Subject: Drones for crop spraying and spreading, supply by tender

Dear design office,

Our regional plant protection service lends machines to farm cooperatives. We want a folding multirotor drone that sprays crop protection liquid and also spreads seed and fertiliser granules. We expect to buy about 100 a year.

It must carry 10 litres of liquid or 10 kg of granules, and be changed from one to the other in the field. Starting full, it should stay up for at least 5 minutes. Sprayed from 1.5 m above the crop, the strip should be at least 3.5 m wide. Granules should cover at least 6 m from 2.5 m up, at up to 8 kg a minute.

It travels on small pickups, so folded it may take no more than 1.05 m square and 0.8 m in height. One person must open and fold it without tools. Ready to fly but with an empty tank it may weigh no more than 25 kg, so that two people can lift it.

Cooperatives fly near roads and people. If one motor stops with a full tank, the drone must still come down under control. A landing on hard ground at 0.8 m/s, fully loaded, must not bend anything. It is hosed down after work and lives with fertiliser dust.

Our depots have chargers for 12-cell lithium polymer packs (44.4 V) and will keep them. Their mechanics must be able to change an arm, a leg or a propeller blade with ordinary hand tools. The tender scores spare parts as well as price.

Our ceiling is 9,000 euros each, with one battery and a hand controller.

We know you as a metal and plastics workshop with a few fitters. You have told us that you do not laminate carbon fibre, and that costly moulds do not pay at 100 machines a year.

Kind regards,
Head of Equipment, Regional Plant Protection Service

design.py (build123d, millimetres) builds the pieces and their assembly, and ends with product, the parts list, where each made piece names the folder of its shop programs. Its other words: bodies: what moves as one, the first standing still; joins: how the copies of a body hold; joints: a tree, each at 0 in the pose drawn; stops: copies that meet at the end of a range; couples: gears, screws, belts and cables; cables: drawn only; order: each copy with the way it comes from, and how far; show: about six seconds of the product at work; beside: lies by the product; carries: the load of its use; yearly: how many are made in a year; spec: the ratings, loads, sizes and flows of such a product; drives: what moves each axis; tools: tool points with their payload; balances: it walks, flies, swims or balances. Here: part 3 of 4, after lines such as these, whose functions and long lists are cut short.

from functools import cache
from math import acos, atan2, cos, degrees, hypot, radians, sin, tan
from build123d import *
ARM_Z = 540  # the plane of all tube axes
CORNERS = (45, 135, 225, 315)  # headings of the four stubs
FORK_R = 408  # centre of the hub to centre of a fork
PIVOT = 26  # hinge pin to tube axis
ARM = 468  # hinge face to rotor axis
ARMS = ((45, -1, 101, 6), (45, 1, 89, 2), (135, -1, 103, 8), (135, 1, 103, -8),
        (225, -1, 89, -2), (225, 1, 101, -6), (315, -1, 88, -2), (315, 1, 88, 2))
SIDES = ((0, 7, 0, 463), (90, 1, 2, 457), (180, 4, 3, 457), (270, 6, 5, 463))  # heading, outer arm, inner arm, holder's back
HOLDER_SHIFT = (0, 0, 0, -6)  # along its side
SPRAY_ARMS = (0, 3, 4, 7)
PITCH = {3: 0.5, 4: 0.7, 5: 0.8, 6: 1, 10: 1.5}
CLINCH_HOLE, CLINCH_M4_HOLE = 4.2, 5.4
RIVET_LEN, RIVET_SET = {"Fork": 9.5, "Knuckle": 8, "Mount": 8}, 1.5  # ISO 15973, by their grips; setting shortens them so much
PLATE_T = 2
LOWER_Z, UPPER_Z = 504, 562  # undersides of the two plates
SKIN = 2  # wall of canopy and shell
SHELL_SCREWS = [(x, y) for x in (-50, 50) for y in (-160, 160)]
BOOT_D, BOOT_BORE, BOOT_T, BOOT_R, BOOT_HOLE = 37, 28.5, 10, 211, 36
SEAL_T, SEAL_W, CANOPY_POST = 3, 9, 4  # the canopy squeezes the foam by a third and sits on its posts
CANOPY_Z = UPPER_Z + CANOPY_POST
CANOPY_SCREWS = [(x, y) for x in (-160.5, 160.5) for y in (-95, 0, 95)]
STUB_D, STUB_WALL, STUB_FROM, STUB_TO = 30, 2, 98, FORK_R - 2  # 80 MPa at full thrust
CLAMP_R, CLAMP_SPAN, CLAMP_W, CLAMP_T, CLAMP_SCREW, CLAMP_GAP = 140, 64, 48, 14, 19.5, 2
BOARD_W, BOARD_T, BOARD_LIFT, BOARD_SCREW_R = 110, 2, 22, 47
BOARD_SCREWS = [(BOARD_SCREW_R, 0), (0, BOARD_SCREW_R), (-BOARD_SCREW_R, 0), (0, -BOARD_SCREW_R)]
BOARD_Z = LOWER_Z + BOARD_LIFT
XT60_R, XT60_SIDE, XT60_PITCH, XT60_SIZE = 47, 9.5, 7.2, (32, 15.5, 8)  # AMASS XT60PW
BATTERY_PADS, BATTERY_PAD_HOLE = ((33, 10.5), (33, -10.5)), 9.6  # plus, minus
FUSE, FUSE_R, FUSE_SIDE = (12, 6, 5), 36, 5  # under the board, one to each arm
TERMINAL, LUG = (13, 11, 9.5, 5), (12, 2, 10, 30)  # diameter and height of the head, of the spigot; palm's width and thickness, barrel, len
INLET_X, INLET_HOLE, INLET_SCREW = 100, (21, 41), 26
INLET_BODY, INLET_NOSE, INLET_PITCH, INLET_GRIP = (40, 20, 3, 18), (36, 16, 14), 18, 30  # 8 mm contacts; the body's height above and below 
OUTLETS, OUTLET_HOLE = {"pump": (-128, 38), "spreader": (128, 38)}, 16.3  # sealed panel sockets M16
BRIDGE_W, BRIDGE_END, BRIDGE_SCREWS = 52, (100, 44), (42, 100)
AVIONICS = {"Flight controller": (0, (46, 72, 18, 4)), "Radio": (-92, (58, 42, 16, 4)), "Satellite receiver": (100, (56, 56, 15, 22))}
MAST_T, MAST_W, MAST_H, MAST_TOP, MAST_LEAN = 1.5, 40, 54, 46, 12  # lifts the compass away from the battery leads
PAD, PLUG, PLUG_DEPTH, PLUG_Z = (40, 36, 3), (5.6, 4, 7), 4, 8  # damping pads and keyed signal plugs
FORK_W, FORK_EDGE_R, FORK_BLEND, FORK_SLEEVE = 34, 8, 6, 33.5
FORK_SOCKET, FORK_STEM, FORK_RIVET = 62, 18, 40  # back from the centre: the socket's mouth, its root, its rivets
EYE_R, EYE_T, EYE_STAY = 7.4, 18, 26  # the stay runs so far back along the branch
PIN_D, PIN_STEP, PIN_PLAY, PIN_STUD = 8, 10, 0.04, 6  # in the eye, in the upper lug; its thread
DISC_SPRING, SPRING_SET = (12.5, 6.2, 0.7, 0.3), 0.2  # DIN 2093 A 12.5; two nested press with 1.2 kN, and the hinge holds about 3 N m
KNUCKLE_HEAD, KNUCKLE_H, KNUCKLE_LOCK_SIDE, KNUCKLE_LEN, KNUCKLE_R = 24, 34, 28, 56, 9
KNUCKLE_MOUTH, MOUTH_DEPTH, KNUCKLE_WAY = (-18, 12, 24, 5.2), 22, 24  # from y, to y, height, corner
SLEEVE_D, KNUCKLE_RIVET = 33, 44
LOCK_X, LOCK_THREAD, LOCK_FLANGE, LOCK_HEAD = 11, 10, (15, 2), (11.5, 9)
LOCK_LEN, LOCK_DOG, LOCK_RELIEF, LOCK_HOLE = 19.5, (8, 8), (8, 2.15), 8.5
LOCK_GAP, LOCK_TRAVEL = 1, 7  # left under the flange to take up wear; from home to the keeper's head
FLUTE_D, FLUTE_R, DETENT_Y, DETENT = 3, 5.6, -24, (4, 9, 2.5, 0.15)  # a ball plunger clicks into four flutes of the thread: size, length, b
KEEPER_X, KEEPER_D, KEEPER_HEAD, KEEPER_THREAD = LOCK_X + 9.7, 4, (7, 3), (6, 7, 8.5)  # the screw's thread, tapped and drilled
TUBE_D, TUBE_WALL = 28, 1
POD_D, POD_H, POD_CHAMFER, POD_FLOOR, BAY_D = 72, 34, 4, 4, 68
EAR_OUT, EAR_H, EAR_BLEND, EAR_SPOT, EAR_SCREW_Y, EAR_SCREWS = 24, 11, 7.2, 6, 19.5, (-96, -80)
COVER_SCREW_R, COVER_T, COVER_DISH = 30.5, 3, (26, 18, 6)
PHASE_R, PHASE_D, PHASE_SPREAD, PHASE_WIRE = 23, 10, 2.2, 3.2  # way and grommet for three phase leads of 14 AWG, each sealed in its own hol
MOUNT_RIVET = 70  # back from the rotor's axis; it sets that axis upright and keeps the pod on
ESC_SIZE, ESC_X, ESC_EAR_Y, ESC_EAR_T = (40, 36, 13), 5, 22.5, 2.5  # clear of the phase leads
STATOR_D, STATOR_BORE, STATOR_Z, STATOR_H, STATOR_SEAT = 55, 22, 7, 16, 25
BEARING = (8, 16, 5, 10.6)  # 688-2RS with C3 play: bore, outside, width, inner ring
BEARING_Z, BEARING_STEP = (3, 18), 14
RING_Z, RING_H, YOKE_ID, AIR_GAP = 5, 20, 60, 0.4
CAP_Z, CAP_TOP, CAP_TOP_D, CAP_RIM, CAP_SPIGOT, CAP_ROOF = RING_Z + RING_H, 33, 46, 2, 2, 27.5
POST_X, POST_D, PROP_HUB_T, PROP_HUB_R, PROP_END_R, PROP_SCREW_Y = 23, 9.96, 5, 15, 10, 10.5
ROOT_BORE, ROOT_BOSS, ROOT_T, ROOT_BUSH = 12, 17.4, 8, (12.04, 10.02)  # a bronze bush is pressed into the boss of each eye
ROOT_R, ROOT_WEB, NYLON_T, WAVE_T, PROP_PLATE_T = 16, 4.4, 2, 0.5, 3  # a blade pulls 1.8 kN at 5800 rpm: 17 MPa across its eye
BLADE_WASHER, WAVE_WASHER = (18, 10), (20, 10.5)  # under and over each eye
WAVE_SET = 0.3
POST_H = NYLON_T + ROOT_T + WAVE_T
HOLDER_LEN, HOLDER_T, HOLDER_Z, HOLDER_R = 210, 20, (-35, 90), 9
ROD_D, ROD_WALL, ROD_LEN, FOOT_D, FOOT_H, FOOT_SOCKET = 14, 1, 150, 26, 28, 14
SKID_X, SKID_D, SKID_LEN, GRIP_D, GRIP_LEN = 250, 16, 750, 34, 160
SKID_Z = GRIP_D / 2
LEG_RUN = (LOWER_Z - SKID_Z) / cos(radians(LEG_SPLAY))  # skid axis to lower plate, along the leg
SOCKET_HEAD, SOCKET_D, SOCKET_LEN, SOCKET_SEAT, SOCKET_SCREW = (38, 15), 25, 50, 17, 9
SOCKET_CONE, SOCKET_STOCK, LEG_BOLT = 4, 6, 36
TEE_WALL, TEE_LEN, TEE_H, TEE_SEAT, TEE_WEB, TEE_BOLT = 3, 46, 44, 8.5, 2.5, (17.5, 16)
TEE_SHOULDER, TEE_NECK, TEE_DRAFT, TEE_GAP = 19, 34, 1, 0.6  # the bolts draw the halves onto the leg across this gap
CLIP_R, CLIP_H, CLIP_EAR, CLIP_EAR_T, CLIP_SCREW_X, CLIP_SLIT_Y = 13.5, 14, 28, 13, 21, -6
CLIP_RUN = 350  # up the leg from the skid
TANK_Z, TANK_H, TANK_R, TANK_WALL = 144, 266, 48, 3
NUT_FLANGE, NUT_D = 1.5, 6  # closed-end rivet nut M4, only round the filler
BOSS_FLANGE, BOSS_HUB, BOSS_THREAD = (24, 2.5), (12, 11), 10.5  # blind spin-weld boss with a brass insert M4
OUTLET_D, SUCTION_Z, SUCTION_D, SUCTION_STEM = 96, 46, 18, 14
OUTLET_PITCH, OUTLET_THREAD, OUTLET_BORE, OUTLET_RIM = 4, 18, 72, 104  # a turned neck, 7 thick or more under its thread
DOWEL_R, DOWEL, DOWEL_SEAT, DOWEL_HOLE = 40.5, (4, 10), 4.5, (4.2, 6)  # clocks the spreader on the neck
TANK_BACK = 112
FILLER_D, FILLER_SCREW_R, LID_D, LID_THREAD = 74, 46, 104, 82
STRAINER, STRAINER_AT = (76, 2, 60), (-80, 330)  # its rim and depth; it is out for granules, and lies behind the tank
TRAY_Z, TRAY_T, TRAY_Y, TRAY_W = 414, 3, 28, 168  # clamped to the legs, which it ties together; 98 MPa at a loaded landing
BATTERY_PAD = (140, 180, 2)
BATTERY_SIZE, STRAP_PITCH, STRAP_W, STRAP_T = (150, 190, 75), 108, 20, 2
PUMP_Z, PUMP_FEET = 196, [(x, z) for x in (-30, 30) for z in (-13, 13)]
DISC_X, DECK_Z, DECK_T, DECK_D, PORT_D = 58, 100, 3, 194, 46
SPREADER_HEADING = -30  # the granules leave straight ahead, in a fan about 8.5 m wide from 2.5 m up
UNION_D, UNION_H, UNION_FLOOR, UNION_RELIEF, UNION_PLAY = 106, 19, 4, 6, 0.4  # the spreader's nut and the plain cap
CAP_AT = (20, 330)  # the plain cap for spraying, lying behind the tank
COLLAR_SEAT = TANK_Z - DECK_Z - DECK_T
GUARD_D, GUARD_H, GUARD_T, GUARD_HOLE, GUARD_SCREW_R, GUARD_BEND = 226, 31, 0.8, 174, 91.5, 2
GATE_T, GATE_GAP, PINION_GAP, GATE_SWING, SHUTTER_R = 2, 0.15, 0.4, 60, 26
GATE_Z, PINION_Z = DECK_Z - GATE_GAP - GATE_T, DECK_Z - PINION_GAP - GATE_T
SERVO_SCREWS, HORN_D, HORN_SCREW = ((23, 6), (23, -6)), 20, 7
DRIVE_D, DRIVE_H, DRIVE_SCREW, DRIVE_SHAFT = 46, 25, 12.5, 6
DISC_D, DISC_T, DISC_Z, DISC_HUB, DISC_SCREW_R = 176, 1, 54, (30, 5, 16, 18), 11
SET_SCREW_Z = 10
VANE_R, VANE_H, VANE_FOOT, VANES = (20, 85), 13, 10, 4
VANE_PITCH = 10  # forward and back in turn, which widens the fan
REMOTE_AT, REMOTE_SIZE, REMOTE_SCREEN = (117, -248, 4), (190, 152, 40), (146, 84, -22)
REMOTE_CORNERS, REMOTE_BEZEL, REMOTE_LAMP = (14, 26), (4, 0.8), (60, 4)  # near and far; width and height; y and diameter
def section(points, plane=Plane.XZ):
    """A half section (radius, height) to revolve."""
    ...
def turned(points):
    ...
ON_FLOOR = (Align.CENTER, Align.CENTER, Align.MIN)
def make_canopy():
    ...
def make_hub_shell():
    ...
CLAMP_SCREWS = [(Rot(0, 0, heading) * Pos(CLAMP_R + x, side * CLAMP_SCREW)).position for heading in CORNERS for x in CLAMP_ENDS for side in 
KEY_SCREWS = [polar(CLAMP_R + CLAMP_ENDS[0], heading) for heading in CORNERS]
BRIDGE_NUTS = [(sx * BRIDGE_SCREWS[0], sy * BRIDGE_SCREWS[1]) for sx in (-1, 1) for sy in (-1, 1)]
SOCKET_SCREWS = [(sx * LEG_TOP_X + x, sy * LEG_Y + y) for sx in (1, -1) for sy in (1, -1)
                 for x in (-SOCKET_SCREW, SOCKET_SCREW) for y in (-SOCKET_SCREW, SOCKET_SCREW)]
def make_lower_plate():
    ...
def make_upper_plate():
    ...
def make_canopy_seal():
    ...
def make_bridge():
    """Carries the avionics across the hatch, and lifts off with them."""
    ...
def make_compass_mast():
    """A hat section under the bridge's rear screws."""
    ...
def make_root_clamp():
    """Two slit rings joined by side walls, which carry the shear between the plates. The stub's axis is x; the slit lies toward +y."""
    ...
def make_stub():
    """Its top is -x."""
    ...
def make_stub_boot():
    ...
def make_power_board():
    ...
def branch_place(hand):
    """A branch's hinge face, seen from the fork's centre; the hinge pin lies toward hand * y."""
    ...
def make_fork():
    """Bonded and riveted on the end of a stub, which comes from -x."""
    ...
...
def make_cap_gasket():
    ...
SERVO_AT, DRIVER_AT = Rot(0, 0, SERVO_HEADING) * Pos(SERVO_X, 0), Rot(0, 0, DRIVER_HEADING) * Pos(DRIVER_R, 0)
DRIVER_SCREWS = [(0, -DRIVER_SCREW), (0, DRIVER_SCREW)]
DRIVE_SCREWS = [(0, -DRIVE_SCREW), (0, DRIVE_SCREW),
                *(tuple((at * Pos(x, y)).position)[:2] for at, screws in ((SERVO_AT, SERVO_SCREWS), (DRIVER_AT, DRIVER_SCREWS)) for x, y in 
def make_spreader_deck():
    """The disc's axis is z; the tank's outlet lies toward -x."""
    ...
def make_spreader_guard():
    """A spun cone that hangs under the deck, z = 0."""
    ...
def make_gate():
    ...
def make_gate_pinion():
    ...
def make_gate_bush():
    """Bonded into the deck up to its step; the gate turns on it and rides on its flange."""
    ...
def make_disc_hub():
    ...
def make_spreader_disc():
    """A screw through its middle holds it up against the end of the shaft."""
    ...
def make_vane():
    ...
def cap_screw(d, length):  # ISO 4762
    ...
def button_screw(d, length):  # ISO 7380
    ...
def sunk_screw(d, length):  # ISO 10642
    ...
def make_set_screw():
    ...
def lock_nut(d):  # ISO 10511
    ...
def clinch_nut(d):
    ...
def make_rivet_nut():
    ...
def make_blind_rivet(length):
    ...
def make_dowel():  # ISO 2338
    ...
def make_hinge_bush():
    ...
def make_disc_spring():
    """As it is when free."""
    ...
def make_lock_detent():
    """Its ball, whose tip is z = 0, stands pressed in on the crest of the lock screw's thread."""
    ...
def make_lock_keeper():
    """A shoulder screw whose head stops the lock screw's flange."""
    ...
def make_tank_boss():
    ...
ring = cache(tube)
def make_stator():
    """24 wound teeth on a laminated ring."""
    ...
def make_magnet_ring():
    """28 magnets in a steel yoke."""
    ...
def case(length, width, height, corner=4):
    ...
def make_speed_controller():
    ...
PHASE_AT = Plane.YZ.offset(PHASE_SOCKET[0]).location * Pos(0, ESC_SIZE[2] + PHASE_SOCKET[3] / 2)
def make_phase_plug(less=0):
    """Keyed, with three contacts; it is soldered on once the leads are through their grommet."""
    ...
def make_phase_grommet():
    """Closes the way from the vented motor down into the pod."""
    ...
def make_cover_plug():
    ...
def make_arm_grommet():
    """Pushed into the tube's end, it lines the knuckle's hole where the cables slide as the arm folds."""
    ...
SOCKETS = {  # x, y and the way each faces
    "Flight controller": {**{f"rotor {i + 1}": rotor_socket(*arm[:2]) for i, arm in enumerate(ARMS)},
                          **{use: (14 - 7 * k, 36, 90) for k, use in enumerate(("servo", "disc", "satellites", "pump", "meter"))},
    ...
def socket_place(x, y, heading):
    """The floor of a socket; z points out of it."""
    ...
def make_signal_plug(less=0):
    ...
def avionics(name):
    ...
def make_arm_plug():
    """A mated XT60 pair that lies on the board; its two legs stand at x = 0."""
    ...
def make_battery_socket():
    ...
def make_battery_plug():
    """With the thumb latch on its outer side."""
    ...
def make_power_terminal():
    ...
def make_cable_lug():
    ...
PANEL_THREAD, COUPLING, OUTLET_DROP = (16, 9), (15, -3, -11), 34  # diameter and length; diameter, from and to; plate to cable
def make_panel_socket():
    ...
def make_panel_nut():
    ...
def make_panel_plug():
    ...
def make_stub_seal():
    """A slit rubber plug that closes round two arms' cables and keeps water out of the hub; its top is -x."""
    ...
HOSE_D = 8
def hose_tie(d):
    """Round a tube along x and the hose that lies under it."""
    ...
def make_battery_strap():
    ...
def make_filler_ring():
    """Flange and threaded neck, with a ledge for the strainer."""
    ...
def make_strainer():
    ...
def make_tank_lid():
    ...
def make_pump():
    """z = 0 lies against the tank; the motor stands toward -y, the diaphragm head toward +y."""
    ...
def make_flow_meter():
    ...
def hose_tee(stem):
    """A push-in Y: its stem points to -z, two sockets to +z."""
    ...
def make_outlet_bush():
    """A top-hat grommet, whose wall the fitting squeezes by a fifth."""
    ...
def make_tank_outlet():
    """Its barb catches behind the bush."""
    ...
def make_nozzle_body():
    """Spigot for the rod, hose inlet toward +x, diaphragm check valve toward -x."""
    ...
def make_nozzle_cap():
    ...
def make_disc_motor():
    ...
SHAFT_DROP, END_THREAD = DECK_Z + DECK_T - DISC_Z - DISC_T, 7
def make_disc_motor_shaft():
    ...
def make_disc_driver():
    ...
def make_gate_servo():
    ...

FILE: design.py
@cache
def make_servo_horn():
    low = -DECK_T - PINION_GAP
    with BuildPart() as p:
        revolve(section([(0, low), (HORN_D / 2, low), (HORN_D / 2, -0.2), (2.97, -0.2), (2.97, 7.8), (0, 7.8)]), Axis.Z)
        with Locations((0, -HORN_SCREW), (0, HORN_SCREW)):
            Hole(1.5)
    return p.part


REMOTE_BUTTONS = [(x, 40) for x in (-21, 0, 21)]


@cache
def make_remote():
    width, depth, height = REMOTE_SIZE
    with BuildPart() as p:
        with BuildSketch() as s:
            Rectangle(width, depth)
            for corners, cut in zip(s.vertices().group_by(Axis.Y), REMOTE_CORNERS):
                chamfer([s.vertices().sort_by_distance(v)[0] for v in corners], cut)
            fillet(s.vertices(), 12)
        extrude(amount=height)
        fillet(p.edges().filter_by(Plane.XY), 6)
        with BuildSketch(Plane.XY.offset(height)):
            with Locations((0, REMOTE_SCREEN[2])):
                RectangleRounded(REMOTE_SCREEN[0] + 2 * REMOTE_BEZEL[0], REMOTE_SCREEN[1] + 2 * REMOTE_BEZEL[0], 3)
            with Locations((0, REMOTE_LAMP[0])):
                Circle(REMOTE_LAMP[1] / 2)
        extrude(amount=REMOTE_BEZEL[1])
        with BuildSketch(Plane.XY.offset(height)):
            with Locations((0, REMOTE_SCREEN[2])):
                Rectangle(*REMOTE_SCREEN[:2])
            with Locations(REMOTE_BUTTONS):
                Circle(4.5)
        extrude(amount=2, both=True, mode=Mode.SUBTRACT)
        with Locations((-58, 48, height), (58, 48, height)):
            Cone(18, 14, 3, align=ON_FLOOR)
            Cylinder(2.5, 16, align=ON_FLOOR)
            with Locations((0, 0, 14)):
                Cylinder(4.5, 11, align=ON_FLOOR)
        with Locations((-58, depth / 2 + 6, height - 14), (58, depth / 2 + 6, height - 14)):
            Cylinder(6.5, 22, rotation=(90, 0, 0))
            with Locations(Pos(0, 3, 0) * Rot(-17, 0, 0)):
                Cone(6, 4.5, 168, align=ON_FLOOR)
    return p.part


@cache
def block(length, width, height):
    with BuildPart() as p:
        Box(length, width, height, align=ON_FLOOR)
    return p.part


@cache
def make_remote_button():
    return turned([(0, 0), (4.5, 0), (4.5, 3), (3.5, 4), (0, 4)])


# ================================================================ where everything stands
FLIP, ALONG_X = Rot(180, 0, 0), Rot(0, 90, 0)
stubs = [Rot(0, 0, heading) * Pos(0, 0, ARM_Z) for heading in CORNERS]
forks = [at * Pos(FORK_R, 0, 0) for at in stubs]
branches = [forks[CORNERS.index(heading)] * branch_place(hand) for heading, hand, *_ in ARMS]
arms = [at * Pos(0, hand * PIVOT) * Rot(0, 0, hand * fold) * Pos(0, -hand * PIVOT) for at, (_, hand, fold, _) in zip(branches, ARMS)]
knuckles = [at * Rot(90 - 90 * hand, 0, 0) for at, (_, hand, *_) in zip(arms, ARMS)]
pins = [at * Pos(0, hand * PIVOT, EYE_T / 2) for at, (_, hand, *_) in zip(arms, ARMS)]
pods = [at * Pos(ARM, 0, 0) for at in arms]
motors = [at * Pos(0, 0, POD_H / 2) for at in pods]
rotors = [at * Rot(0, 0, slant - 90) for at, (*_, slant) in zip(motors, ARMS)]
props = [at * Pos(0, 0, CAP_TOP) for at in rotors]
posts = [at * Pos(x, 0, PROP_HUB_T) for at in props for x in (POST_X, -POST_X)]
blades = [at * Pos(0, 0, NYLON_T + ROOT_T / 2) * Rot(0, 0, -90) for at in posts]
covers = [at * Pos(0, 0, -POD_H / 2) for at in pods]
controllers = [at * Pos(0, 0, -POD_FLOOR) * FLIP for at in motors]
feet = [covers[i] * Pos(0, 0, -COVER_DISH[2]) for i in SPRAY_ARMS]
nozzles = [at * Pos(0, 0, FOOT_SOCKET - FOOT_H - ROD_LEN) * Rot(0, 0, -90 * ARMS[i][1]) for at, i in zip(feet, SPRAY_ARMS)]
tees = [leg_place(*leg) * Plane.YZ.location for leg in LEGS]
lower, upper, board = Pos(0, 0, LOWER_Z), Pos(0, 0, UPPER_Z), Pos(0, 0, BOARD_Z)
inlet = lower * Pos(INLET_X, 0) * Rot(0, 0, 90)
tank = Pos(0, 0, TANK_Z)
bosses = [tank * at for at in TANK_BOSSES]
filler = tank * FILLER * Pos(0, 0, NUT_FLANGE)
cap = Pos(*CAP_AT, UNION_FLOOR)
tray = Pos(0, 0, TRAY_Z)
battery = tray * Pos(0, TRAY_Y, TRAY_T + BATTERY_PAD[2])
pump = tank * Pos(0, TANK_BACK + BOSS_FLANGE[1], PUMP_Z) * Rot(-90, 0, 0)
meter = pump * Pos(28, 60, 27) * ALONG_X
hose_tees = [meter * Pos(0, 0, 66), Pos(182, 30, 140) * Rot(60, 0, 0), Pos(-208, -50, 470)]
spreader = Rot(0, 0, SPREADER_HEADING)
collar, deck = spreader * Pos(0, 0, DECK_Z + DECK_T), spreader * Pos(DISC_X, 0, DECK_Z)
servo, driver = (deck * at * Pos(0, 0, DECK_T) for at in (SERVO_AT, DRIVER_AT))
pinion = deck * SERVO_AT * Pos(0, 0, PINION_Z - DECK_Z)
gate, disc = (spreader * Pos(DISC_X, 0, z) for z in (GATE_Z, DISC_Z))
remote = Pos(*REMOTE_AT[:2], 0) * Rot(0, 0, REMOTE_AT[2])
bridge = upper * Pos(0, 0, PLATE_T)
outlets = {use: lower * Pos(at) for use, at in OUTLETS.items()}
locks = [at * Pos(LOCK_X, -KNUCKLE_LOCK_SIDE - LOCK_GAP, 0) * Rot(90, 0, 0) for at in knuckles]
mast = bridge * Pos(0, BRIDGE_SCREWS[1], PLATE_T)
pads = [bridge * Pos(0, y, PLATE_T + lift) for (y, _), lift in zip(AVIONICS.values(), (0, 0, MAST_H + MAST_T))]
terminals = [board * Pos(x, y, BOARD_T) for x, y in BATTERY_PADS]
plugs = {use: pad * Pos(0, 0, PAD[2]) * socket_place(*at) for pad, name in zip(pads, AVIONICS) for use, at in SOCKETS[name].items()}
arm_plugs = [board * Rot(0, 0, heading) * Pos(XT60_R, hand * XT60_SIDE, BOARD_T) for heading, hand, *_ in ARMS]
ARM_TIES, STUB_TIE, VANE_MIDDLE = (140, 305), 280, sum(VANE_R) / 2
CCW = [i for i, (_, hand, *_) in enumerate(ARMS) if hand > 0]

places = {
    "Lower plate": [lower],
    "Upper plate": [upper],
    "Hub shell": [lower],
    "Canopy seal": [upper * Pos(0, 0, PLATE_T)],
    "Canopy": [Pos(0, 0, CANOPY_Z)],
    "Shell nut": [lower * Pos(x, y, PLATE_T) for x, y in (*SHELL_SCREWS, (INLET_X, -INLET_SCREW), (INLET_X, INLET_SCREW))],
    "Shell screw": [lower * Pos(x, y, -SKIN) * FLIP for x, y in SHELL_SCREWS],
    "Canopy post": [upper * Pos(x, y) for x, y in CANOPY_SCREWS],
    "Canopy screw": [Pos(x, y, CANOPY_Z + SKIN) for x, y in CANOPY_SCREWS],
    "Root clamp": [at * Pos(CLAMP_R, 0, 0) for at in stubs],
    "Lower screw": [lower * Pos(at) * FLIP for at in CLAMP_SCREWS],
    "Upper screw": [upper * Pos(at) * Pos(0, 0, PLATE_T) for at in CLAMP_SCREWS[::2]],
    "Pinch screw": [upper * Pos(at) * Pos(0, 0, PLATE_T) for at in CLAMP_SCREWS[1::2]],
    "Key screw": [upper * Pos(x, y, PLATE_T) for x, y in KEY_SCREWS],
    "Stub": [at * Pos(STUB_FROM, 0, 0) * ALONG_X for at in stubs],
    "Stub seal": [at * Pos(STUB_FROM, 0, 0) * ALONG_X for at in stubs],
    "Stub boot": [at * Pos(BOOT_R, 0, 0) * ALONG_X for at in stubs],
    "Fork": forks,
    "Fork rivet": [at * Pos(-FORK_RIVET, 0, 0) * Rot(turn, 0, 0) * Pos(0, 0, FORK_SLEEVE / 2) for at in forks for turn in (-90, 90)],
    "Standoff": [lower * Pos(x, y) for x, y in BOARD_SCREWS],
    "Power board": [board],
    "Board screw": [board * Pos(x, y, BOARD_T) for x, y in BOARD_SCREWS],
    "Arm plug": arm_plugs,
    "Arm fuse": [board * Rot(0, 0, heading) * Pos(FUSE_R, hand * FUSE_SIDE) * FLIP for heading, hand, *_ in ARMS],
    "Power terminal": terminals,
    "Cable lug": [at * Pos(0, 0, TERMINAL[1]) for at in terminals],
    "Terminal screw": [at * Pos(0, 0, TERMINAL[1] + LUG[1]) for at in terminals],
    "Battery socket": [inlet],
    "Socket screw": [inlet * Pos(x, 0, -3) * FLIP for x in (-INLET_SCREW, INLET_SCREW)],
    "Battery plug": [inlet * Pos(0, 0, -INLET_BODY[3])],
    "Panel socket": list(outlets.values()),
    "Panel nut": [at * Pos(0, 0, PLATE_T) for at in outlets.values()],
    "Panel plug": list(outlets.values()),
    "Bridge nut": [upper * Pos(x, y) * FLIP for x, y in BRIDGE_NUTS],
    "Bridge": [bridge],
    "Compass mast": [mast],
    "Bridge screw": [bridge * Pos(x, y, PLATE_T + MAST_T * (y > 0)) for x, y in BRIDGE_NUTS],
    "Damping pad": pads,
    **{name: [at * Pos(0, 0, PAD[2])] for name, at in zip(AVIONICS, pads)},
    "Signal plug": list(plugs.values()),
    "Knuckle": knuckles,
    "Hinge pin": pins,
    "Hinge bush": [at * Pos(0, 0, -EYE_T) for at in pins],
    "Disc spring": [at * Pos(0, 0, -EYE_T / 2 - LUG_TOP - k * DISC_SPRING[2]) for at in pins for k in range(2)],
    "Hinge nut": [at * Pos(0, 0, -NUT_SEAT) * FLIP for at in pins],
    "Lock screw": locks,
    "Lock detent": [at * Pos(LOCK_X, DETENT_Y, LOCK_THREAD / 2) for at in knuckles],
    "Lock keeper": [at * Pos(KEEPER_X, -KNUCKLE_LOCK_SIDE, 0) * Rot(90, 0, 0) for at in knuckles],
    "Knuckle rivet": [at * Pos(KNUCKLE_RIVET, 0, 0) * Rot(turn, 0, 0) * Pos(0, 0, SLEEVE_D / 2) for at in knuckles for turn in (-90, 90)],
    "Arm tube": [at * Pos(KNUCKLE_HEAD, 0, 0) * ALONG_X for at in arms],
    "Arm grommet": [at * Pos(KNUCKLE_HEAD, 0, 0) * ALONG_X for at in arms],
    "Motor mount": pods,
    "Mount screw": [at * Pos(x, EAR_SCREW_Y, EAR_H / 2) for at in pods for x in EAR_SCREWS],
    "Mount rivet": [at * Pos(-MOUNT_RIVET, -SLEEVE_D / 2, 0) * Rot(90, 0, 0) for at in pods],
    "Speed controller": controllers,
    "Phase plug": [at * PHASE_AT for at in controllers],
    "Controller screw": [at * Pos(x, y, -POD_FLOOR - ESC_EAR_T) * FLIP for at in motors for x, y in ESC_SCREWS],
    "Pod cover": covers,
    "Cover plug": [at * Pos(0, 0, -COVER_DISH[2]) for i, at in enumerate(covers) if i not in SPRAY_ARMS],
    "Cover screw": [at * Pos(x, y, -COVER_T) * FLIP for at in covers for x, y in COVER_SCREWS],
    "Motor base": motors,
    "Base screw": [at * Pos(x, y, -POD_FLOOR) * FLIP for at in motors for x, y in BASE_SCREWS],
    "Phase grommet": [at * Pos(-PHASE_R, 0, -POD_FLOOR) for at in motors],
    "Stator": [at * Pos(0, 0, STATOR_Z) for at in motors],
    "Bearing outer ring": [at * Pos(0, 0, z) for at in motors for z in BEARING_Z],
    "Bearing inner ring": [at * Pos(0, 0, z) for at in motors for z in BEARING_Z],
    "Bearing spacer": [at * Pos(0, 0, BEARING_Z[0] + BEARING[2]) for at in motors],
    "Motor shaft": rotors,
    "Magnet ring": [at * Pos(0, 0, RING_Z) for at in rotors],
    "Bell cap": rotors,
    "Propeller hub": props,
    "Shaft screw": [at * Pos(0, 0, PROP_HUB_T) for at in props],
    "Hub screw": [at * Pos(0, y, PROP_HUB_T) for at in props for y in (-PROP_SCREW_Y, PROP_SCREW_Y)],
    "Blade washer": posts,
    "Blade CCW": [at for n, at in enumerate(blades) if n // 2 in CCW],
    "Blade CW": [at for n, at in enumerate(blades) if n // 2 not in CCW],
    "Blade bush": [at * Pos(0, 0, NYLON_T) for at in posts],
    "Wave washer": [at * Pos(0, 0, NYLON_T + ROOT_T - WAVE_SET / 2) for at in posts],
    "Propeller plate": [at * Pos(0, 0, PROP_HUB_T + POST_H) for at in props],
    "Pivot screw": [at * Pos(0, 0, POST_H + PROP_PLATE_T) for at in posts],
    "Blade holder": [Rot(0, 0, heading) * Pos(back, shift + HOLDER_T / 2, ARM_Z) * Rot(90, 0, 0) for (heading, _, _, back), shift in zip(SIDES, HOLDER_SHIFT)],
    "Rod foot": feet,
    "Rod screw": [at * Pos(0, 0, COVER_T) for at in feet],
    "Nozzle rod": nozzles,
    "Nozzle body": nozzles,
    "Nozzle cap": nozzles,
    "Leg socket": [leg_place(*leg, LEG_RUN) for leg in LEGS],
    "Leg screw": [lower * Pos(x, y, PLATE_T) for x, y in SOCKET_SCREWS],
    "Leg": [leg_place(*leg, TEE_SEAT) for leg in LEGS],
    "Leg bolt": [leg_place(*leg, LEG_RUN - LEG_BOLT) * Rot(-90 * leg[0] * leg[1], 0, 0) * Pos(0, 0, SOCKET_D / 2) for leg in LEGS],
    "Leg nut": [leg_place(*leg, LEG_RUN - LEG_BOLT) * Rot(90 * leg[0] * leg[1], 0, 0) * Pos(0, 0, SOCKET_D / 2) for leg in LEGS],
    "Tee half": [at * turn * Pos(0, 0, TEE_GAP / 2) for at in tees for turn in (Pos(), Rot(0, 180, 0))],
    "Tee bolt": [at * Pos(x, TEE_BOLT[1], TEE_WEB + TEE_GAP / 2) for at in tees for x in (-TEE_BOLT[0], TEE_BOLT[0])],
    "Tee nut": [at * Pos(x, TEE_BOLT[1], -TEE_WEB - TEE_GAP / 2) * FLIP for at in tees for x in (-TEE_BOLT[0], TEE_BOLT[0])],
    "Skid": [Pos(x, SKID_LEN / 2, SKID_Z) * Rot(90, 0, 0) for x in (SKID_X, -SKID_X)],
    "Skid sleeve": [Pos(sx * SKID_X, sy * (SKID_LEN / 2 - GRIP_LEN), SKID_Z) * Rot(-90 * sy, 0, 0) for sx, sy in LEGS],
    "Tank clamp": [clamp_place(*leg, run) for run in (CLIP_RUN, TRAY_RUN) for leg in LEGS],
    "Tank screw": [at * Pos(0, 0, BOSS_FLANGE[1] + CLIP_EAR_T) for at in bosses[:4]],
    "Tank": [tank],
    "Tank neck": [tank * spreader],
    "Tank boss": bosses,
    "Rivet nut": [tank * at for at in FILLER_NUTS],
    "Filler gasket": [filler * Pos(0, 0, -NUT_FLANGE)],
    "Filler ring": [filler],
    "Filler screw": [tank * at * Pos(0, 0, NUT_FLANGE + 3) for at in FILLER_NUTS],
    "Tank lid": [filler],
    "Strainer": [Pos(*STRAINER_AT)],
    "Outlet bush": [tank * SUCTION],
    "Tank outlet": [tank * SUCTION],
    "Battery tray": [tray],
    "Tray nut": [tray * at * FLIP for at in TRAY_NUTS],
    "Tray screw": [tray * at * Pos(0, 0, TRAY_T + CLIP_EAR_T) for at in TRAY_NUTS],
    "Battery pad": [tray * Pos(0, TRAY_Y, TRAY_T)],
    "Battery": [battery],
    "Battery strap": [tray * Pos(0, y) for y in STRAP_YS],
    "Pump": [pump],

    "Pump screw": [at * Pos(0, 0, BOSS_FLANGE[1] + 2.5) for at in bosses[4:]],
    "Flow meter": [meter],
    "Hose tee": hose_tees[:1],
    "Branch tee": hose_tees[1:],
    "Stub tie": [at * Pos(STUB_TIE, 0, 0) for at in stubs],
    "Arm tie": [arms[i] * Pos(x, 0, 0) * Rot(-turn * ARMS[i][1], 0, 0) for i in SPRAY_ARMS for x, turn in zip(ARM_TIES, (0, 90))],
    "Spreader collar": [collar],
    "Dowel": [collar * Pos(-DOWEL_R, 0, COLLAR_SEAT - DOWEL_SEAT)],
    "Union nut": [collar * Pos(0, 0, COLLAR_UNDER)],
    "Cap gasket": [cap],
    "Outlet cap": [cap],
    "Spreader deck": [deck],
    "Deck screw": [deck * Pos(x, y) * FLIP for x, y in DRIVE_SCREWS],
    "Collar screw": [collar * Pos(x, y, -DECK_T) * FLIP for x, y in COLLAR_SCREWS],
    "Spreader guard": [deck],
    "Guard bolt": [deck * Pos(x, y, DECK_T) for x, y in GUARD_SCREWS],
    "Guard nut": [deck * Pos(x, y, -GUARD_T) * FLIP for x, y in GUARD_SCREWS],
    "Disc motor": [deck * Pos(0, 0, DECK_T)],
    "Disc motor shaft": [deck * Pos(0, 0, DECK_T)],
    "Disc driver": [driver],
    "Gate servo": [servo],
    "Servo horn": [servo],
    "Gate pinion": [pinion],
    "Pinion screw": [pinion * Pos(0, y) * FLIP for y in (-HORN_SCREW, HORN_SCREW)],
    "Gate": [gate],
    "Gate bush": [gate],
    "Disc hub": [disc * Pos(0, 0, DISC_T)],
    "Set screw": [disc * Pos(DRIVE_SHAFT / 2 - 0.5 + 5, 0, DISC_T + SET_SCREW_Z) * ALONG_X],
    "Spreader disc": [disc],
    "Disc screw": [disc * Pos(x, y) * FLIP for x, y in DISC_SCREWS],
    "End screw": [disc * FLIP],
    "Vane": [disc * Rot(0, 0, 45 + n * 360 / VANES) * Pos(VANE_MIDDLE, 0, DISC_T) * Rot(0, 0, VANE_PITCH * (-1) ** n) * Pos(-VANE_MIDDLE, 0) for n in range(VANES)],
    "Remote": [remote],
    "Remote screen": [remote * Pos(0, REMOTE_SCREEN[2], REMOTE_SIZE[2] - 2)],
    "Remote button": [remote * Pos(x, y, REMOTE_SIZE[2] - 2) for x, y in REMOTE_BUTTONS],
}

if __name__ == "__main__":
    assembly = Compound(children=[
        *[at * make_lower_plate() for at in places["Lower plate"]],  # Lower plate
        *[at * make_upper_plate() for at in places["Upper plate"]],  # Upper plate
        *[at * make_hub_shell() for at in places["Hub shell"]],  # Hub shell
        *[at * make_canopy_seal() for at in places["Canopy seal"]],  # Canopy seal
        *[at * make_canopy() for at in places["Canopy"]],  # Canopy
        *[at * clinch_nut(3) for at in places["Shell nut"]],  # Shell nut
        *[at * button_screw(3, 6) for at in places["Shell screw"]],  # Shell screw
        *[at * ring(CLINCH_HOLE, 3, CANOPY_POST) for at in places["Canopy post"]],  # Canopy post
        *[at * button_screw(3, 6) for at in places["Canopy screw"]],  # Canopy screw
        *[at * make_root_clamp() for at in places["Root clamp"]],  # Root clamp
        *[at * button_screw(4, 10) for at in places["Lower screw"]],  # Lower screw
        *[at * button_screw(4, 10) for at in places["Upper screw"]],  # Upper screw
        *[at * cap_screw(4, 35) for at in places["Pinch screw"]],  # Pinch screw
        *[at * button_screw(4, 12) for at in places["Key screw"]],  # Key screw
        *[at * make_stub() for at in places["Stub"]],  # Stub
        *[at * make_stub_seal() for at in places["Stub seal"]],  # Stub seal
        *[at * make_stub_boot() for at in places["Stub boot"]],  # Stub boot
        *[at * make_fork() for at in places["Fork"]],  # Fork
        *[at * make_blind_rivet(RIVET_LEN["Fork"]) for at in places["Fork rivet"]],  # Fork rivet
        *[at * ring(CLINCH_HOLE, 3, BOARD_LIFT) for at in places["Standoff"]],  # Standoff
        *[at * make_power_board() for at in places["Power board"]],  # Power board
        *[at * button_screw(3, 8) for at in places["Board screw"]],  # Board screw
        *[at * make_arm_plug() for at in places["Arm plug"]],  # Arm plug
        *[at * block(*FUSE) for at in places["Arm fuse"]],  # Arm fuse
        *[at * make_power_terminal() for at in places["Power terminal"]],  # Power terminal
        *[at * make_cable_lug() for at in places["Cable lug"]],  # Cable lug
        *[at * cap_screw(6, 10) for at in places["Terminal screw"]],  # Terminal screw
        *[at * make_battery_socket() for at in places["Battery socket"]],  # Battery socket
        *[at * button_screw(3, 8) for at in places["Socket screw"]],  # Socket screw
        *[at * make_battery_plug() for at in places["Battery plug"]],  # Battery plug
        *[at * make_panel_socket() for at in places["Panel socket"]],  # Panel socket
        *[at * make_panel_nut() for at in places["Panel nut"]],  # Panel nut
        *[at * make_panel_plug() for at in places["Panel plug"]],  # Panel plug
        *[at * clinch_nut(3) for at in places["Bridge nut"]],  # Bridge nut
        *[at * make_bridge() for at in places["Bridge"]],  # Bridge
        *[at * make_compass_mast() for at in places["Compass mast"]],  # Compass mast
        *[at * button_screw(3, 8) for at in places["Bridge screw"]],  # Bridge screw
        *[at * block(*PAD) for at in places["Damping pad"]],  # Damping pad
        *[at * avionics("Flight controller") for at in places["Flight controller"]],  # Flight controller
        *[at * avionics("Radio") for at in places["Radio"]],  # Radio
        *[at * avionics("Satellite receiver") for at in places["Satellite receiver"]],  # Satellite receiver
        *[at * make_signal_plug() for at in places["Signal plug"]],  # Signal plug
        *[at * make_knuckle() for at in places["Knuckle"]],  # Knuckle
        *[at * make_hinge_pin() for at in places["Hinge pin"]],  # Hinge pin
        *[at * make_hinge_bush() for at in places["Hinge bush"]],  # Hinge bush
        *[at * make_disc_spring() for at in places["Disc spring"]],  # Disc spring
        *[at * lock_nut(6) for at in places["Hinge nut"]],  # Hinge nut
        *[at * make_lock_screw() for at in places["Lock screw"]],  # Lock screw
        *[at * make_lock_detent() for at in places["Lock detent"]],  # Lock detent
        *[at * make_lock_keeper() for at in places["Lock keeper"]],  # Lock keeper
        *[at * make_blind_rivet(RIVET_LEN["Knuckle"]) for at in places["Knuckle rivet"]],  # Knuckle rivet
        *[at * make_arm_tube() for at in places["Arm tube"]],  # Arm tube
        *[at * make_arm_grommet() for at in places["Arm grommet"]],  # Arm grommet
        *[at * make_motor_mount() for at in places["Motor mount"]],  # Motor mount
        *[at * cap_screw(3, 10) for at in places["Mount screw"]],  # Mount screw
        *[at * make_blind_rivet(RIVET_LEN["Mount"]) for at in places["Mount rivet"]],  # Mount rivet
        *[at * make_speed_controller() for at in places["Speed controller"]],  # Speed controller
        *[at * make_phase_plug() for at in places["Phase plug"]],  # Phase plug
        *[at * button_screw(3, 6) for at in places["Controller screw"]],  # Controller screw
        *[at * make_pod_cover() for at in places["Pod cover"]],  # Pod cover
        *[at * make_cover_plug() for at in places["Cover plug"]],  # Cover plug
        *[at * button_screw(3, 10) for at in places["Cover screw"]],  # Cover screw
        *[at * make_motor_base() for at in places["Motor base"]],  # Motor base
        *[at * sunk_screw(3, 10) for at in places["Base screw"]],  # Base screw
        *[at * make_phase_grommet() for at in places["Phase grommet"]],  # Phase grommet
        *[at * make_stator() for at in places["Stator"]],  # Stator
        *[at * ring(BEARING[1], BEARING[3], BEARING[2]) for at in places["Bearing outer ring"]],  # Bearing outer ring
        *[at * ring(BEARING[3], BEARING[0], BEARING[2]) for at in places["Bearing inner ring"]],  # Bearing inner ring
        *[at * make_bearing_spacer() for at in places["Bearing spacer"]],  # Bearing spacer
        *[at * make_motor_shaft() for at in places["Motor shaft"]],  # Motor shaft
        *[at * make_magnet_ring() for at in places["Magnet ring"]],  # Magnet ring
        *[at * make_bell_cap() for at in places["Bell cap"]],  # Bell cap
        *[at * make_propeller_hub() for at in places["Propeller hub"]],  # Propeller hub
        *[at * button_screw(4, 10) for at in places["Shaft screw"]],  # Shaft screw
        *[at * cap_screw(3, 10) for at in places["Hub screw"]],  # Hub screw
        *[at * ring(*BLADE_WASHER, NYLON_T) for at in places["Blade washer"]],  # Blade washer
        *[at * make_blade_ccw() for at in places["Blade CCW"]],  # Blade CCW
        *[at * make_blade_cw() for at in places["Blade CW"]],  # Blade CW
        *[at * ring(*ROOT_BUSH, ROOT_T) for at in places["Blade bush"]],  # Blade bush
        *[at * ring(*WAVE_WASHER, WAVE_T + WAVE_SET) for at in places["Wave washer"]],  # Wave washer
        *[at * make_propeller_plate() for at in places["Propeller plate"]],  # Propeller plate
        *[at * button_screw(4, 12) for at in places["Pivot screw"]],  # Pivot screw
        *[at * make_blade_holder() for at in places["Blade holder"]],  # Blade holder
        *[at * make_rod_foot() for at in places["Rod foot"]],  # Rod foot
        *[at * button_screw(5, 12) for at in places["Rod screw"]],  # Rod screw
        *[at * make_nozzle_rod() for at in places["Nozzle rod"]],  # Nozzle rod
        *[at * make_nozzle_body() for at in places["Nozzle body"]],  # Nozzle body
        *[at * make_nozzle_cap() for at in places["Nozzle cap"]],  # Nozzle cap
        *[at * make_leg_socket() for at in places["Leg socket"]],  # Leg socket
        *[at * button_screw(4, 8) for at in places["Leg screw"]],  # Leg screw
        *[at * make_leg() for at in places["Leg"]],  # Leg
        *[at * cap_screw(3, 30) for at in places["Leg bolt"]],  # Leg bolt
        *[at * lock_nut(3) for at in places["Leg nut"]],  # Leg nut
        *[at * make_tee_half() for at in places["Tee half"]],  # Tee half
        *[at * cap_screw(3, 10) for at in places["Tee bolt"]],  # Tee bolt
        *[at * lock_nut(3) for at in places["Tee nut"]],  # Tee nut
        *[at * make_skid() for at in places["Skid"]],  # Skid
        *[at * make_skid_sleeve() for at in places["Skid sleeve"]],  # Skid sleeve
        *[at * make_tank_clamp() for at in places["Tank clamp"]],  # Tank clamp
        *[at * cap_screw(4, 22) for at in places["Tank screw"]],  # Tank screw
        *[at * make_tank() for at in places["Tank"]],  # Tank
        *[at * make_tank_neck() for at in places["Tank neck"]],  # Tank neck
        *[at * make_tank_boss() for at in places["Tank boss"]],  # Tank boss
        *[at * make_rivet_nut() for at in places["Rivet nut"]],  # Rivet nut
        *[at * make_filler_gasket() for at in places["Filler gasket"]],  # Filler gasket
        *[at * make_filler_ring() for at in places["Filler ring"]],  # Filler ring
        *[at * button_screw(4, 10) for at in places["Filler screw"]],  # Filler screw
        *[at * make_tank_lid() for at in places["Tank lid"]],  # Tank lid
        *[at * make_strainer() for at in places["Strainer"]],  # Strainer
        *[at * make_outlet_bush() for at in places["Outlet bush"]],  # Outlet bush
        *[at * make_tank_outlet() for at in places["Tank outlet"]],  # Tank outlet
        *[at * make_battery_tray() for at in places["Battery tray"]],  # Battery tray
        *[at * clinch_nut(4) for at in places["Tray nut"]],  # Tray nut
        *[at * cap_screw(4, 20) for at in places["Tray screw"]],  # Tray screw
        *[at * block(*BATTERY_PAD) for at in places["Battery pad"]],  # Battery pad
        *[at * case(*BATTERY_SIZE, 8) for at in places["Battery"]],  # Battery
        *[at * make_battery_strap() for at in places["Battery strap"]],  # Battery strap
        *[at * make_pump() for at in places["Pump"]],  # Pump
        *[at * button_screw(4, 10) for at in places["Pump screw"]],  # Pump screw
        *[at * make_flow_meter() for at in places["Flow meter"]],  # Flow meter
        *[at * hose_tee(12) for at in places["Hose tee"]],  # Hose tee
        *[at * hose_tee(HOSE_D) for at in places["Branch tee"]],  # Branch tee
        *[at * hose_tie(STUB_D) for at in places["Stub tie"]],  # Stub tie
        *[at * hose_tie(TUBE_D) for at in places["Arm tie"]],  # Arm tie
        *[at * make_spreader_collar() for at in places["Spreader collar"]],  # Spreader collar
        *[at * make_dowel() for at in places["Dowel"]],  # Dowel
        *[at * make_union_nut() for at in places["Union nut"]],  # Union nut
        *[at * make_cap_gasket() for at in places["Cap gasket"]],  # Cap gasket
        *[at * make_outlet_cap() for at in places["Outlet cap"]],  # Outlet cap
        *[at * make_spreader_deck() for at in places["Spreader deck"]],  # Spreader deck
        *[at * sunk_screw(3, 8) for at in places["Deck screw"]],  # Deck screw
        *[at * sunk_screw(3, 12) for at in places["Collar screw"]],  # Collar screw
        *[at * make_spreader_guard() for at in places["Spreader guard"]],  # Spreader guard
        *[at * button_screw(3, 10) for at in places["Guard bolt"]],  # Guard bolt
        *[at * lock_nut(3) for at in places["Guard nut"]],  # Guard nut
        *[at * make_disc_motor() for at in places["Disc motor"]],  # Disc motor
        *[at * make_disc_motor_shaft() for at in places["Disc motor shaft"]],  # Disc motor shaft
        *[at * make_disc_driver() for at in places["Disc driver"]],  # Disc driver
        *[at * make_gate_servo() for at in places["Gate servo"]],  # Gate servo
        *[at * make_servo_horn() for at in places["Servo horn"]],  # Servo horn
        *[at * make_gate_pinion() for at in places["Gate pinion"]],  # Gate pinion
        *[at * button_screw(3, 5) for at in places["Pinion screw"]],  # Pinion screw
        *[at * make_gate() for at in places["Gate"]],  # Gate
        *[at * make_gate_bush() for at in places["Gate bush"]],  # Gate bush
        *[at * make_disc_hub() for at in places["Disc hub"]],  # Disc hub
        *[at * make_set_screw() for at in places["Set screw"]],  # Set screw
        *[at * make_spreader_disc() for at in places["Spreader disc"]],  # Spreader disc
        *[at * button_screw(3, 6) for at in places["Disc screw"]],  # Disc screw
        *[at * button_screw(3, 6) for at in places["End screw"]],  # End screw
        *[at * make_vane() for at in places["Vane"]],  # Vane
        *[at * make_remote() for at in places["Remote"]],  # Remote
        *[at * block(*REMOTE_SCREEN[:2], 1.5) for at in places["Remote screen"]],  # Remote screen
        *[at * make_remote_button() for at in places["Remote button"]],  # Remote button
    ])


# ================================================================ the product
def copies(name, k=0, among=1):
    """The names of a piece's copies; with among, the k-th share of them."""
    share = len(places[name]) // among
    return [f"{name}-{n + 1}" for n in range(k * share, (k + 1) * share)]


def point(at, *local):
    return [round(v, 3) for v in (at * Pos(*local)).position] if local else [round(v, 3) for v in at.position]


def way(at, *local):
    return [round(v, 5) for v in ((at * Pos(*local)).position - at.position).normalized()]


def made(name, material, finish, **more):
    return {name: {"folder": name.lower().replace(" ", "_"), "material": material, "finish": finish, **more}}


def thread(male, d, start, end, pitch=None):
    return {"male": male, "d": d, "pitch": pitch or PITCH[d], "from": list(start), "to": list(end)}


def unit(name, finish, material, grams, **more):
    return {"bought": name, "finish": finish, "material": material, "grams": grams, **more}


ALU, NYLON, STEEL, HARD, ACETAL = "aluminium 6061-T6", "PA6-GF30", "stainless steel 304", "stainless steel 420", "acetal (POM)"
SHEET, TEMPERED = "aluminium 5052-H32", "aluminium 7075-T6"
BLACK, CARBON, WHITE, FOAM = "#1b1b1c anodised aluminium", "#2e2d2b anodised aluminium", "#efece6 plastic", "#3d3833 rubber"
FASTENERS = {  # stainless A2; those without a nylon nut are set with medium thread locker
    "ISO7380 M3x5": ["Pinion screw"], "ISO7380 M3x6": ["Disc screw", "End screw", "Shell screw", "Canopy screw", "Controller screw"],
    "ISO7380 M3x8": ["Board screw", "Socket screw", "Bridge screw"], "ISO7380 M3x10": ["Cover screw", "Guard bolt"], "ISO7380 M4x8": ["Leg screw"],
    "ISO7380 M4x10": ["Lower screw", "Upper screw", "Shaft screw", "Pump screw", "Filler screw"], "ISO7380 M4x12": ["Pivot screw", "Key screw"],
    "ISO7380 M5x12": ["Rod screw"], "ISO4762 M3x10": ["Mount screw", "Tee bolt", "Hub screw"], "ISO4762 M3x30": ["Leg bolt"],
    "ISO4762 M4x20": ["Tray screw"], "ISO4762 M4x22": ["Tank screw"], "ISO4762 M4x35": ["Pinch screw"], "ISO4762 M6x10": ["Terminal screw"],
    "ISO10642 M3x8": ["Deck screw"], "ISO10642 M3x10": ["Base screw"], "ISO10642 M3x12": ["Collar screw"],
    "ISO4026 M4x5": ["Set screw"], "ISO10511 M3": ["Leg nut", "Tee nut", "Guard nut"], "ISO7040 M6": ["Hinge nut"], "ISO2338 4x10": ["Dowel"],
}
STANDARD = {
    "CLINCH M3": ["Shell nut", "Bridge nut"], "STANDOFF M3x22": ["Standoff"], "STANDOFF M3x4": ["Canopy post"],
    "CLINCH M4": ["Tray nut"], "BEARING 688": ["Bearing outer ring", "Bearing inner ring"],
}
PANEL = "sealed 7-pin panel connector M16, 5 A, with its nut and screw-on plug"
OUTLET = "push-in tank fitting 12 mm, barbed into its EPDM bush"
INLET = "latching anti-spark panel connector with 8 mm contacts and data pins, 150 A, 300 A peak"
MOTOR_KIT = "frameless outrunner motor 5516, 180 rpm/V, 44 V, 1.35 N m, 2.4 peak"
DISC_DRIVE = "sealed flat brushless motor 46 x 25, 44 V, 0.2 N m, 0.6 peak, 1200 rpm, with a flat and a tapped end on its shaft"
SERVO = "waterproof servo 12 V, 1.5 N m, with disc horn"
LID, NOZZLE, REMOTE = "vented tank lid 100 mm with ring", "flat fan nozzle 110-015 with check valve and cap", "radio controller 2.4 GHz with 5.5 inch screen"
NECK_THREAD = thread(False, OUTLET_D, (0, 0, UNION_H), (0, 0, UNION_RELIEF), OUTLET_PITCH)
pieces = {
    **made("Canopy", "ASA", WHITE), **made("Hub shell", "ASA", WHITE),
    **made("Lower plate", ALU, BLACK), **made("Upper plate", ALU, BLACK), **made("Bridge", ALU, BLACK), **made("Compass mast", SHEET, BLACK),
    **made("Canopy seal", "foam", FOAM), **made("Stub boot", "foam", "black rubber"),
    **made("Root clamp", ALU, BLACK),
    **made("Stub", ALU, CARBON), **made("Arm tube", ALU, CARBON),
    **made("Power board", "FR4", "green"),
    **made("Fork", ALU, BLACK),
    **made("Knuckle", ALU, BLACK, threads=[thread(False, LOCK_THREAD, (LOCK_X, -KNUCKLE_LOCK_SIDE, 0), (LOCK_X, KNUCKLE_MOUTH[0], 0))]),
    **made("Hinge pin", "stainless steel 303", "stainless steel", threads=[thread(True, PIN_STUD, (0, 0, -PIN_SHANK - PIN_RELIEF[1]), (0, 0, -PIN_LEN))]),
    **made("Lock screw", "stainless steel 303", "stainless steel", threads=[thread(True, LOCK_THREAD, (0, 0, -LOCK_RELIEF[1]), (0, 0, LOCK_DOG[1] - LOCK_LEN))]),
    **made("Motor mount", ALU, BLACK), **made("Pod cover", NYLON, "black plastic"),
    **made("Motor base", ALU, "aluminium"), **made("Bell cap", ALU, "aluminium"), **made("Motor shaft", "stainless steel 303", "stainless steel"),
    **made("Bearing spacer", "stainless steel 303", "stainless steel"),
    **made("Propeller hub", ALU, BLACK), **made("Propeller plate", ALU, BLACK),
    **made("Blade CCW", NYLON, "#45433f plastic"), **made("Blade CW", NYLON, "#45433f plastic"),
    **made("Blade holder", "foam", FOAM),
    **made("Rod foot", ALU, BLACK), **made("Nozzle rod", ALU, CARBON),
    **made("Leg socket", ALU, BLACK), **made("Leg", ALU, BLACK), **made("Skid", TEMPERED, CARBON),
    **made("Tee half", NYLON, "black plastic"), **made("Skid sleeve", "foam", FOAM), **made("Tank clamp", ALU, BLACK),
    **made("Tank", "HDPE", "#e4e1d8 plastic"),
    **made("Tank neck", "HDPE", "#e4e1d8 plastic", threads=[thread(True, OUTLET_D, (0, 0, 0), (0, 0, OUTLET_THREAD), OUTLET_PITCH)]),
    **made("Battery tray", SHEET, BLACK),
    **made("Spreader collar", ACETAL, "black plastic"),
    **made("Union nut", ACETAL, "black plastic", threads=[NECK_THREAD]), **made("Outlet cap", ACETAL, "black plastic", threads=[NECK_THREAD]),
    **made("Cap gasket", "rubber EPDM", "black rubber"), **made("Filler gasket", "rubber EPDM", "black rubber"),
    **made("Spreader deck", ALU, BLACK), **made("Spreader guard", STEEL, "chrome"),
    **made("Gate", HARD, "stainless steel"), **made("Gate pinion", HARD, "stainless steel"), **made("Gate bush", "phosphor bronze", "bronze"),
    **made("Disc hub", ALU, "aluminium"), **made("Spreader disc", STEEL, "stainless steel"), **made("Vane", STEEL, "stainless steel"),
    **{name: {"bought": size, "material": STEEL, "finish": "stainless steel"} for size, names in FASTENERS.items() for name in names},
    **{name: {"bought": size} for size, names in STANDARD.items() for name in names},
    "Rivet nut": unit("closed-end sealing rivet nut M4, stainless", "stainless steel", STEEL, 2, threads=[thread(False, 4, (0, 0, NUT_FLANGE), (0, 0, -11.5))]),
    "Tank boss": unit("blind spin-weld boss 24 mm, HDPE with brass insert M4", "#e4e1d8 plastic", "HDPE", 4,
                      threads=[thread(False, 4, (0, 0, BOSS_FLANGE[1]), (0, 0, BOSS_FLANGE[1] - BOSS_THREAD))]),
    **{f"{name} rivet": unit(f"closed-end blind rivet 3.2 x {length}, aluminium", "aluminium", SHEET, 0.3) for name, length in RIVET_LEN.items()},
    "Hinge bush": unit("flanged bronze bush 8 x 10 x 5.5", "bronze", "phosphor bronze", 2),
    "Disc spring": unit("disc spring DIN 2093 A 12.5 x 6.2 x 0.7, stainless, 1.0 high when free", "stainless steel", "stainless spring steel 301", 0.5, flexible=True),
    "Lock detent": unit("ball plunger M4 x 9, stainless, 18 N, with locking patch", "stainless steel", STEEL, 0.6,
                        threads=[thread(True, DETENT[0], (0, 0, DETENT[3] + DETENT[1]), (0, 0, DETENT[3]))]),
    "Lock keeper": unit("shoulder screw 4 x 10, M3, stainless", "stainless steel", STEEL, 2, threads=[thread(True, 3, (0, 0, 0), (0, 0, -KEEPER_THREAD[0]))]),
    "Blade washer": unit("polymer thrust washer 10 x 18 x 2, thickness 0/-0.05", "white plastic", ACETAL, 0.5),
    "Blade bush": unit("bronze bush 10 x 12 x 8", "bronze", "phosphor bronze", 2.4),
    "Wave washer": unit("light wave spring washer 10.5 x 20 x 0.25, 0.8 high when free, 220 N/mm", "stainless steel", "stainless spring steel 301", 0.5, flexible=True),
    "Phase grommet": unit("silicone multi-hole grommet 10 x 8 for three leads of 3.2", "black rubber", "silicone", 0.5),
    "Phase plug": unit("MR60 three-pole plug, 30 A, 60 A peak", "yellow plastic", "PA6", 5),
    "Cover plug": unit("rubber blanking plug for a 5.5 mm hole", "black rubber", "rubber EPDM", 0.2),
    "Arm grommet": unit("tube-end grommet 26 x 20", "black rubber", "rubber EPDM", 1),
    "Battery pad": unit("self-adhesive anti-slip pad 140 x 180 x 2", "black rubber", "foam", 12),
    "Stator": unit(MOTOR_KIT, "copper", "copper", 154),  # copper on steel laminations
    "Magnet ring": unit(MOTOR_KIT, "#141414 paint", "mild steel S235", 81),
    "Speed controller": unit("potted field-oriented speed controller 12S 60 A", "#303236 plastic", "PC", 45),
    "Arm plug": unit("XT60PW socket with its plug, 60 A", "yellow plastic", "PA6", 8),
    "Arm fuse": unit("surface-mount fuse 50 A, 75 V DC", "white plastic", "glass", 1),
    "Battery socket": unit(INLET, "black plastic", "PA6", 35),
    "Battery plug": unit(INLET, "black plastic", "PA6", 35),
    "Power terminal": unit("solder-in tinned brass terminal M6, 300 A peak", "tin", "brass C360", 13, threads=[thread(False, 6, (0, 0, TERMINAL[1]), (0, 0, 1))]),
    "Cable lug": unit("crimp lug 16 mm2 for M6, sleeved", "tin", "copper", 9),
    "Panel socket": unit(PANEL, "black plastic", "PA6", 7, threads=[thread(True, PANEL_THREAD[0], (0, 0, 0), (0, 0, PANEL_THREAD[1]), 1),
                                                                     thread(True, COUPLING[0], (0, 0, COUPLING[1]), (0, 0, COUPLING[2]), 1)]),
    "Panel nut": unit(PANEL, "black plastic", "PA6", 1, threads=[thread(False, PANEL_THREAD[0], (0, 0, 0), (0, 0, 4), 1)]),
    "Panel plug": unit(PANEL, "black plastic", "PA6", 9, threads=[thread(False, COUPLING[0], (0, 0, COUPLING[1] - 1), (0, 0, COUPLING[2]), 1)]),
    "Stub seal": unit("slit multi-hole cable seal for a 26 mm bore", "black rubber", "rubber EPDM", 4),
    "Stub tie": unit("cable tie 3.6 x 150", "black plastic", "PA6", 0.5, flexible=True),
    "Arm tie": unit("cable tie 3.6 x 140", "black plastic", "PA6", 0.5, flexible=True),
    "Battery": unit("hard-cased lithium polymer battery 12S 44.4 V 16 Ah 20C with fuse, protection, thermistor and data lead", "#26282c plastic", "PC", 4300),
    "Battery strap": unit("cinch strap 20 x 650, hook and loop, with buckle", "black fabric", "fabric", 18, flexible=True),
    "Damping pad": unit("self-adhesive damping pad 40 x 36 x 3", "black rubber", "foam", 2),
    "Flight controller": unit("flight controller 5 V 3 W with inertial sensors and barometer", "#8d9096 paint", ALU, 90),
    "Signal plug": unit("keyed signal plug, 2 A", "white plastic", "PA6", 0.3),
    "Radio": unit("radio receiver 2.4 GHz 5 V 2 W", "black plastic", "PC", 35),
    "Satellite receiver": unit("satellite receiver with compass 5 V 0.5 W", "black plastic", "PC", 45),
    "Nozzle body": unit(NOZZLE, "black plastic", "PA6", 30),
    "Nozzle cap": unit(NOZZLE, "#12895a plastic", ACETAL, 8),
    "Filler ring": unit(LID, "black plastic", "PP", 32, threads=[thread(True, LID_THREAD, (0, 0, 7), (0, 0, 19), 4)]),
    "Strainer": unit("lift-out strainer basket 76 x 60", "white plastic", "PP", 15),
    "Tank lid": unit(LID, "black plastic", "PP", 55, threads=[thread(False, LID_THREAD, (0, 0, 7), (0, 0, 19), 4)]),
    "Tank outlet": unit(OUTLET, "black plastic", ACETAL, 10),
    "Outlet bush": unit(OUTLET, "black rubber", "rubber EPDM", 2),
    "Pump": unit("brushless diaphragm pump 44-60 V 60 W, 5 L/min, 3.5 bar, IP67", "black plastic", "PA6", 390),
    "Flow meter": unit("turbine flow meter 5-24 V, 0.3 to 6 L/min", "white plastic", ACETAL, 40),
    "Hose tee": unit("push-in Y fitting 12 to 2 x 8 mm", "#1f3f9c plastic", ACETAL, 14),
    "Branch tee": unit("push-in Y fitting 8 to 2 x 8 mm", "#1f3f9c plastic", ACETAL, 12),
    "Disc motor": unit(DISC_DRIVE, "black paint", ALU, 130, threads=[thread(False, 3, (0, y, 0), (0, y, 7)) for y in (-DRIVE_SCREW, DRIVE_SCREW)]),
    "Disc motor shaft": unit(DISC_DRIVE, "stainless steel", STEEL, 12, threads=[thread(False, 3, (0, 0, -SHAFT_DROP), (0, 0, END_THREAD - SHAFT_DROP))]),
    "Disc driver": unit("potted brushless driver 24-60 V 4 A", "#303236 plastic", "PC", 25, threads=[thread(False, 3, (x, y, 0), (x, y, 7)) for x, y in DRIVER_SCREWS]),
    "Gate servo": unit(SERVO, "#5b5c5e paint", ALU, 70, threads=[thread(False, 3, (x, y, 0), (x, y, 7)) for x, y in SERVO_SCREWS]),
    "Servo horn": unit(SERVO, "aluminium", ALU, 4, threads=[thread(False, 3, (0, y, -DECK_T - PINION_GAP), (0, y, -0.2)) for y in (-HORN_SCREW, HORN_SCREW)]),
    "Remote": unit(REMOTE, "#1d1d1e plastic", "ABS", 470),
    "Remote screen": unit(REMOTE, "#05060a paint", "glass", 55),
    "Remote button": unit(REMOTE, "aluminium", ALU, 1),
}

# ---------------------------------------------------------------- bodies and joints
ARM_PIECES = ("Knuckle", "Hinge pin", "Hinge bush", "Disc spring", "Hinge nut", "Lock detent", "Lock keeper", "Knuckle rivet", "Arm tube", "Motor mount",
              "Mount screw", "Mount rivet", "Speed controller", "Phase plug", "Controller screw", "Pod cover", "Cover screw", "Motor base", "Base screw",
              "Arm grommet", "Phase grommet", "Stator", "Bearing outer ring")
PLAIN_ARMS = [i for i in range(8) if i not in SPRAY_ARMS]
NOZZLE_PIECES = ("Rod foot", "Rod screw", "Nozzle rod", "Nozzle body", "Nozzle cap", "Arm tie")
ROTOR_PIECES = ("Bearing inner ring", "Bearing spacer", "Motor shaft", "Magnet ring", "Bell cap", "Propeller hub", "Shaft screw", "Hub screw",
                "Blade washer", "Wave washer", "Propeller plate", "Pivot screw")
UP = [0, 0, 1]
OPEN = [{f"fold {i + 1}": -fold} for i, (_, _, fold, _) in enumerate(ARMS)]
HOLDER_PULL, BLADE_SWING = 230, 224
TAKE_UP, UNLOCKED = (360 * run / PITCH[LOCK_THREAD] for run in (LOCK_GAP, LOCK_TRAVEL))


def blade_name(i, k):
    return f"Blade {'CCW' if i in CCW else 'CW'}-{i // 2 * 2 + k + 1}"


bodies, joints, stops, drives = {"frame": ["Lower plate-1"]}, [], [], []
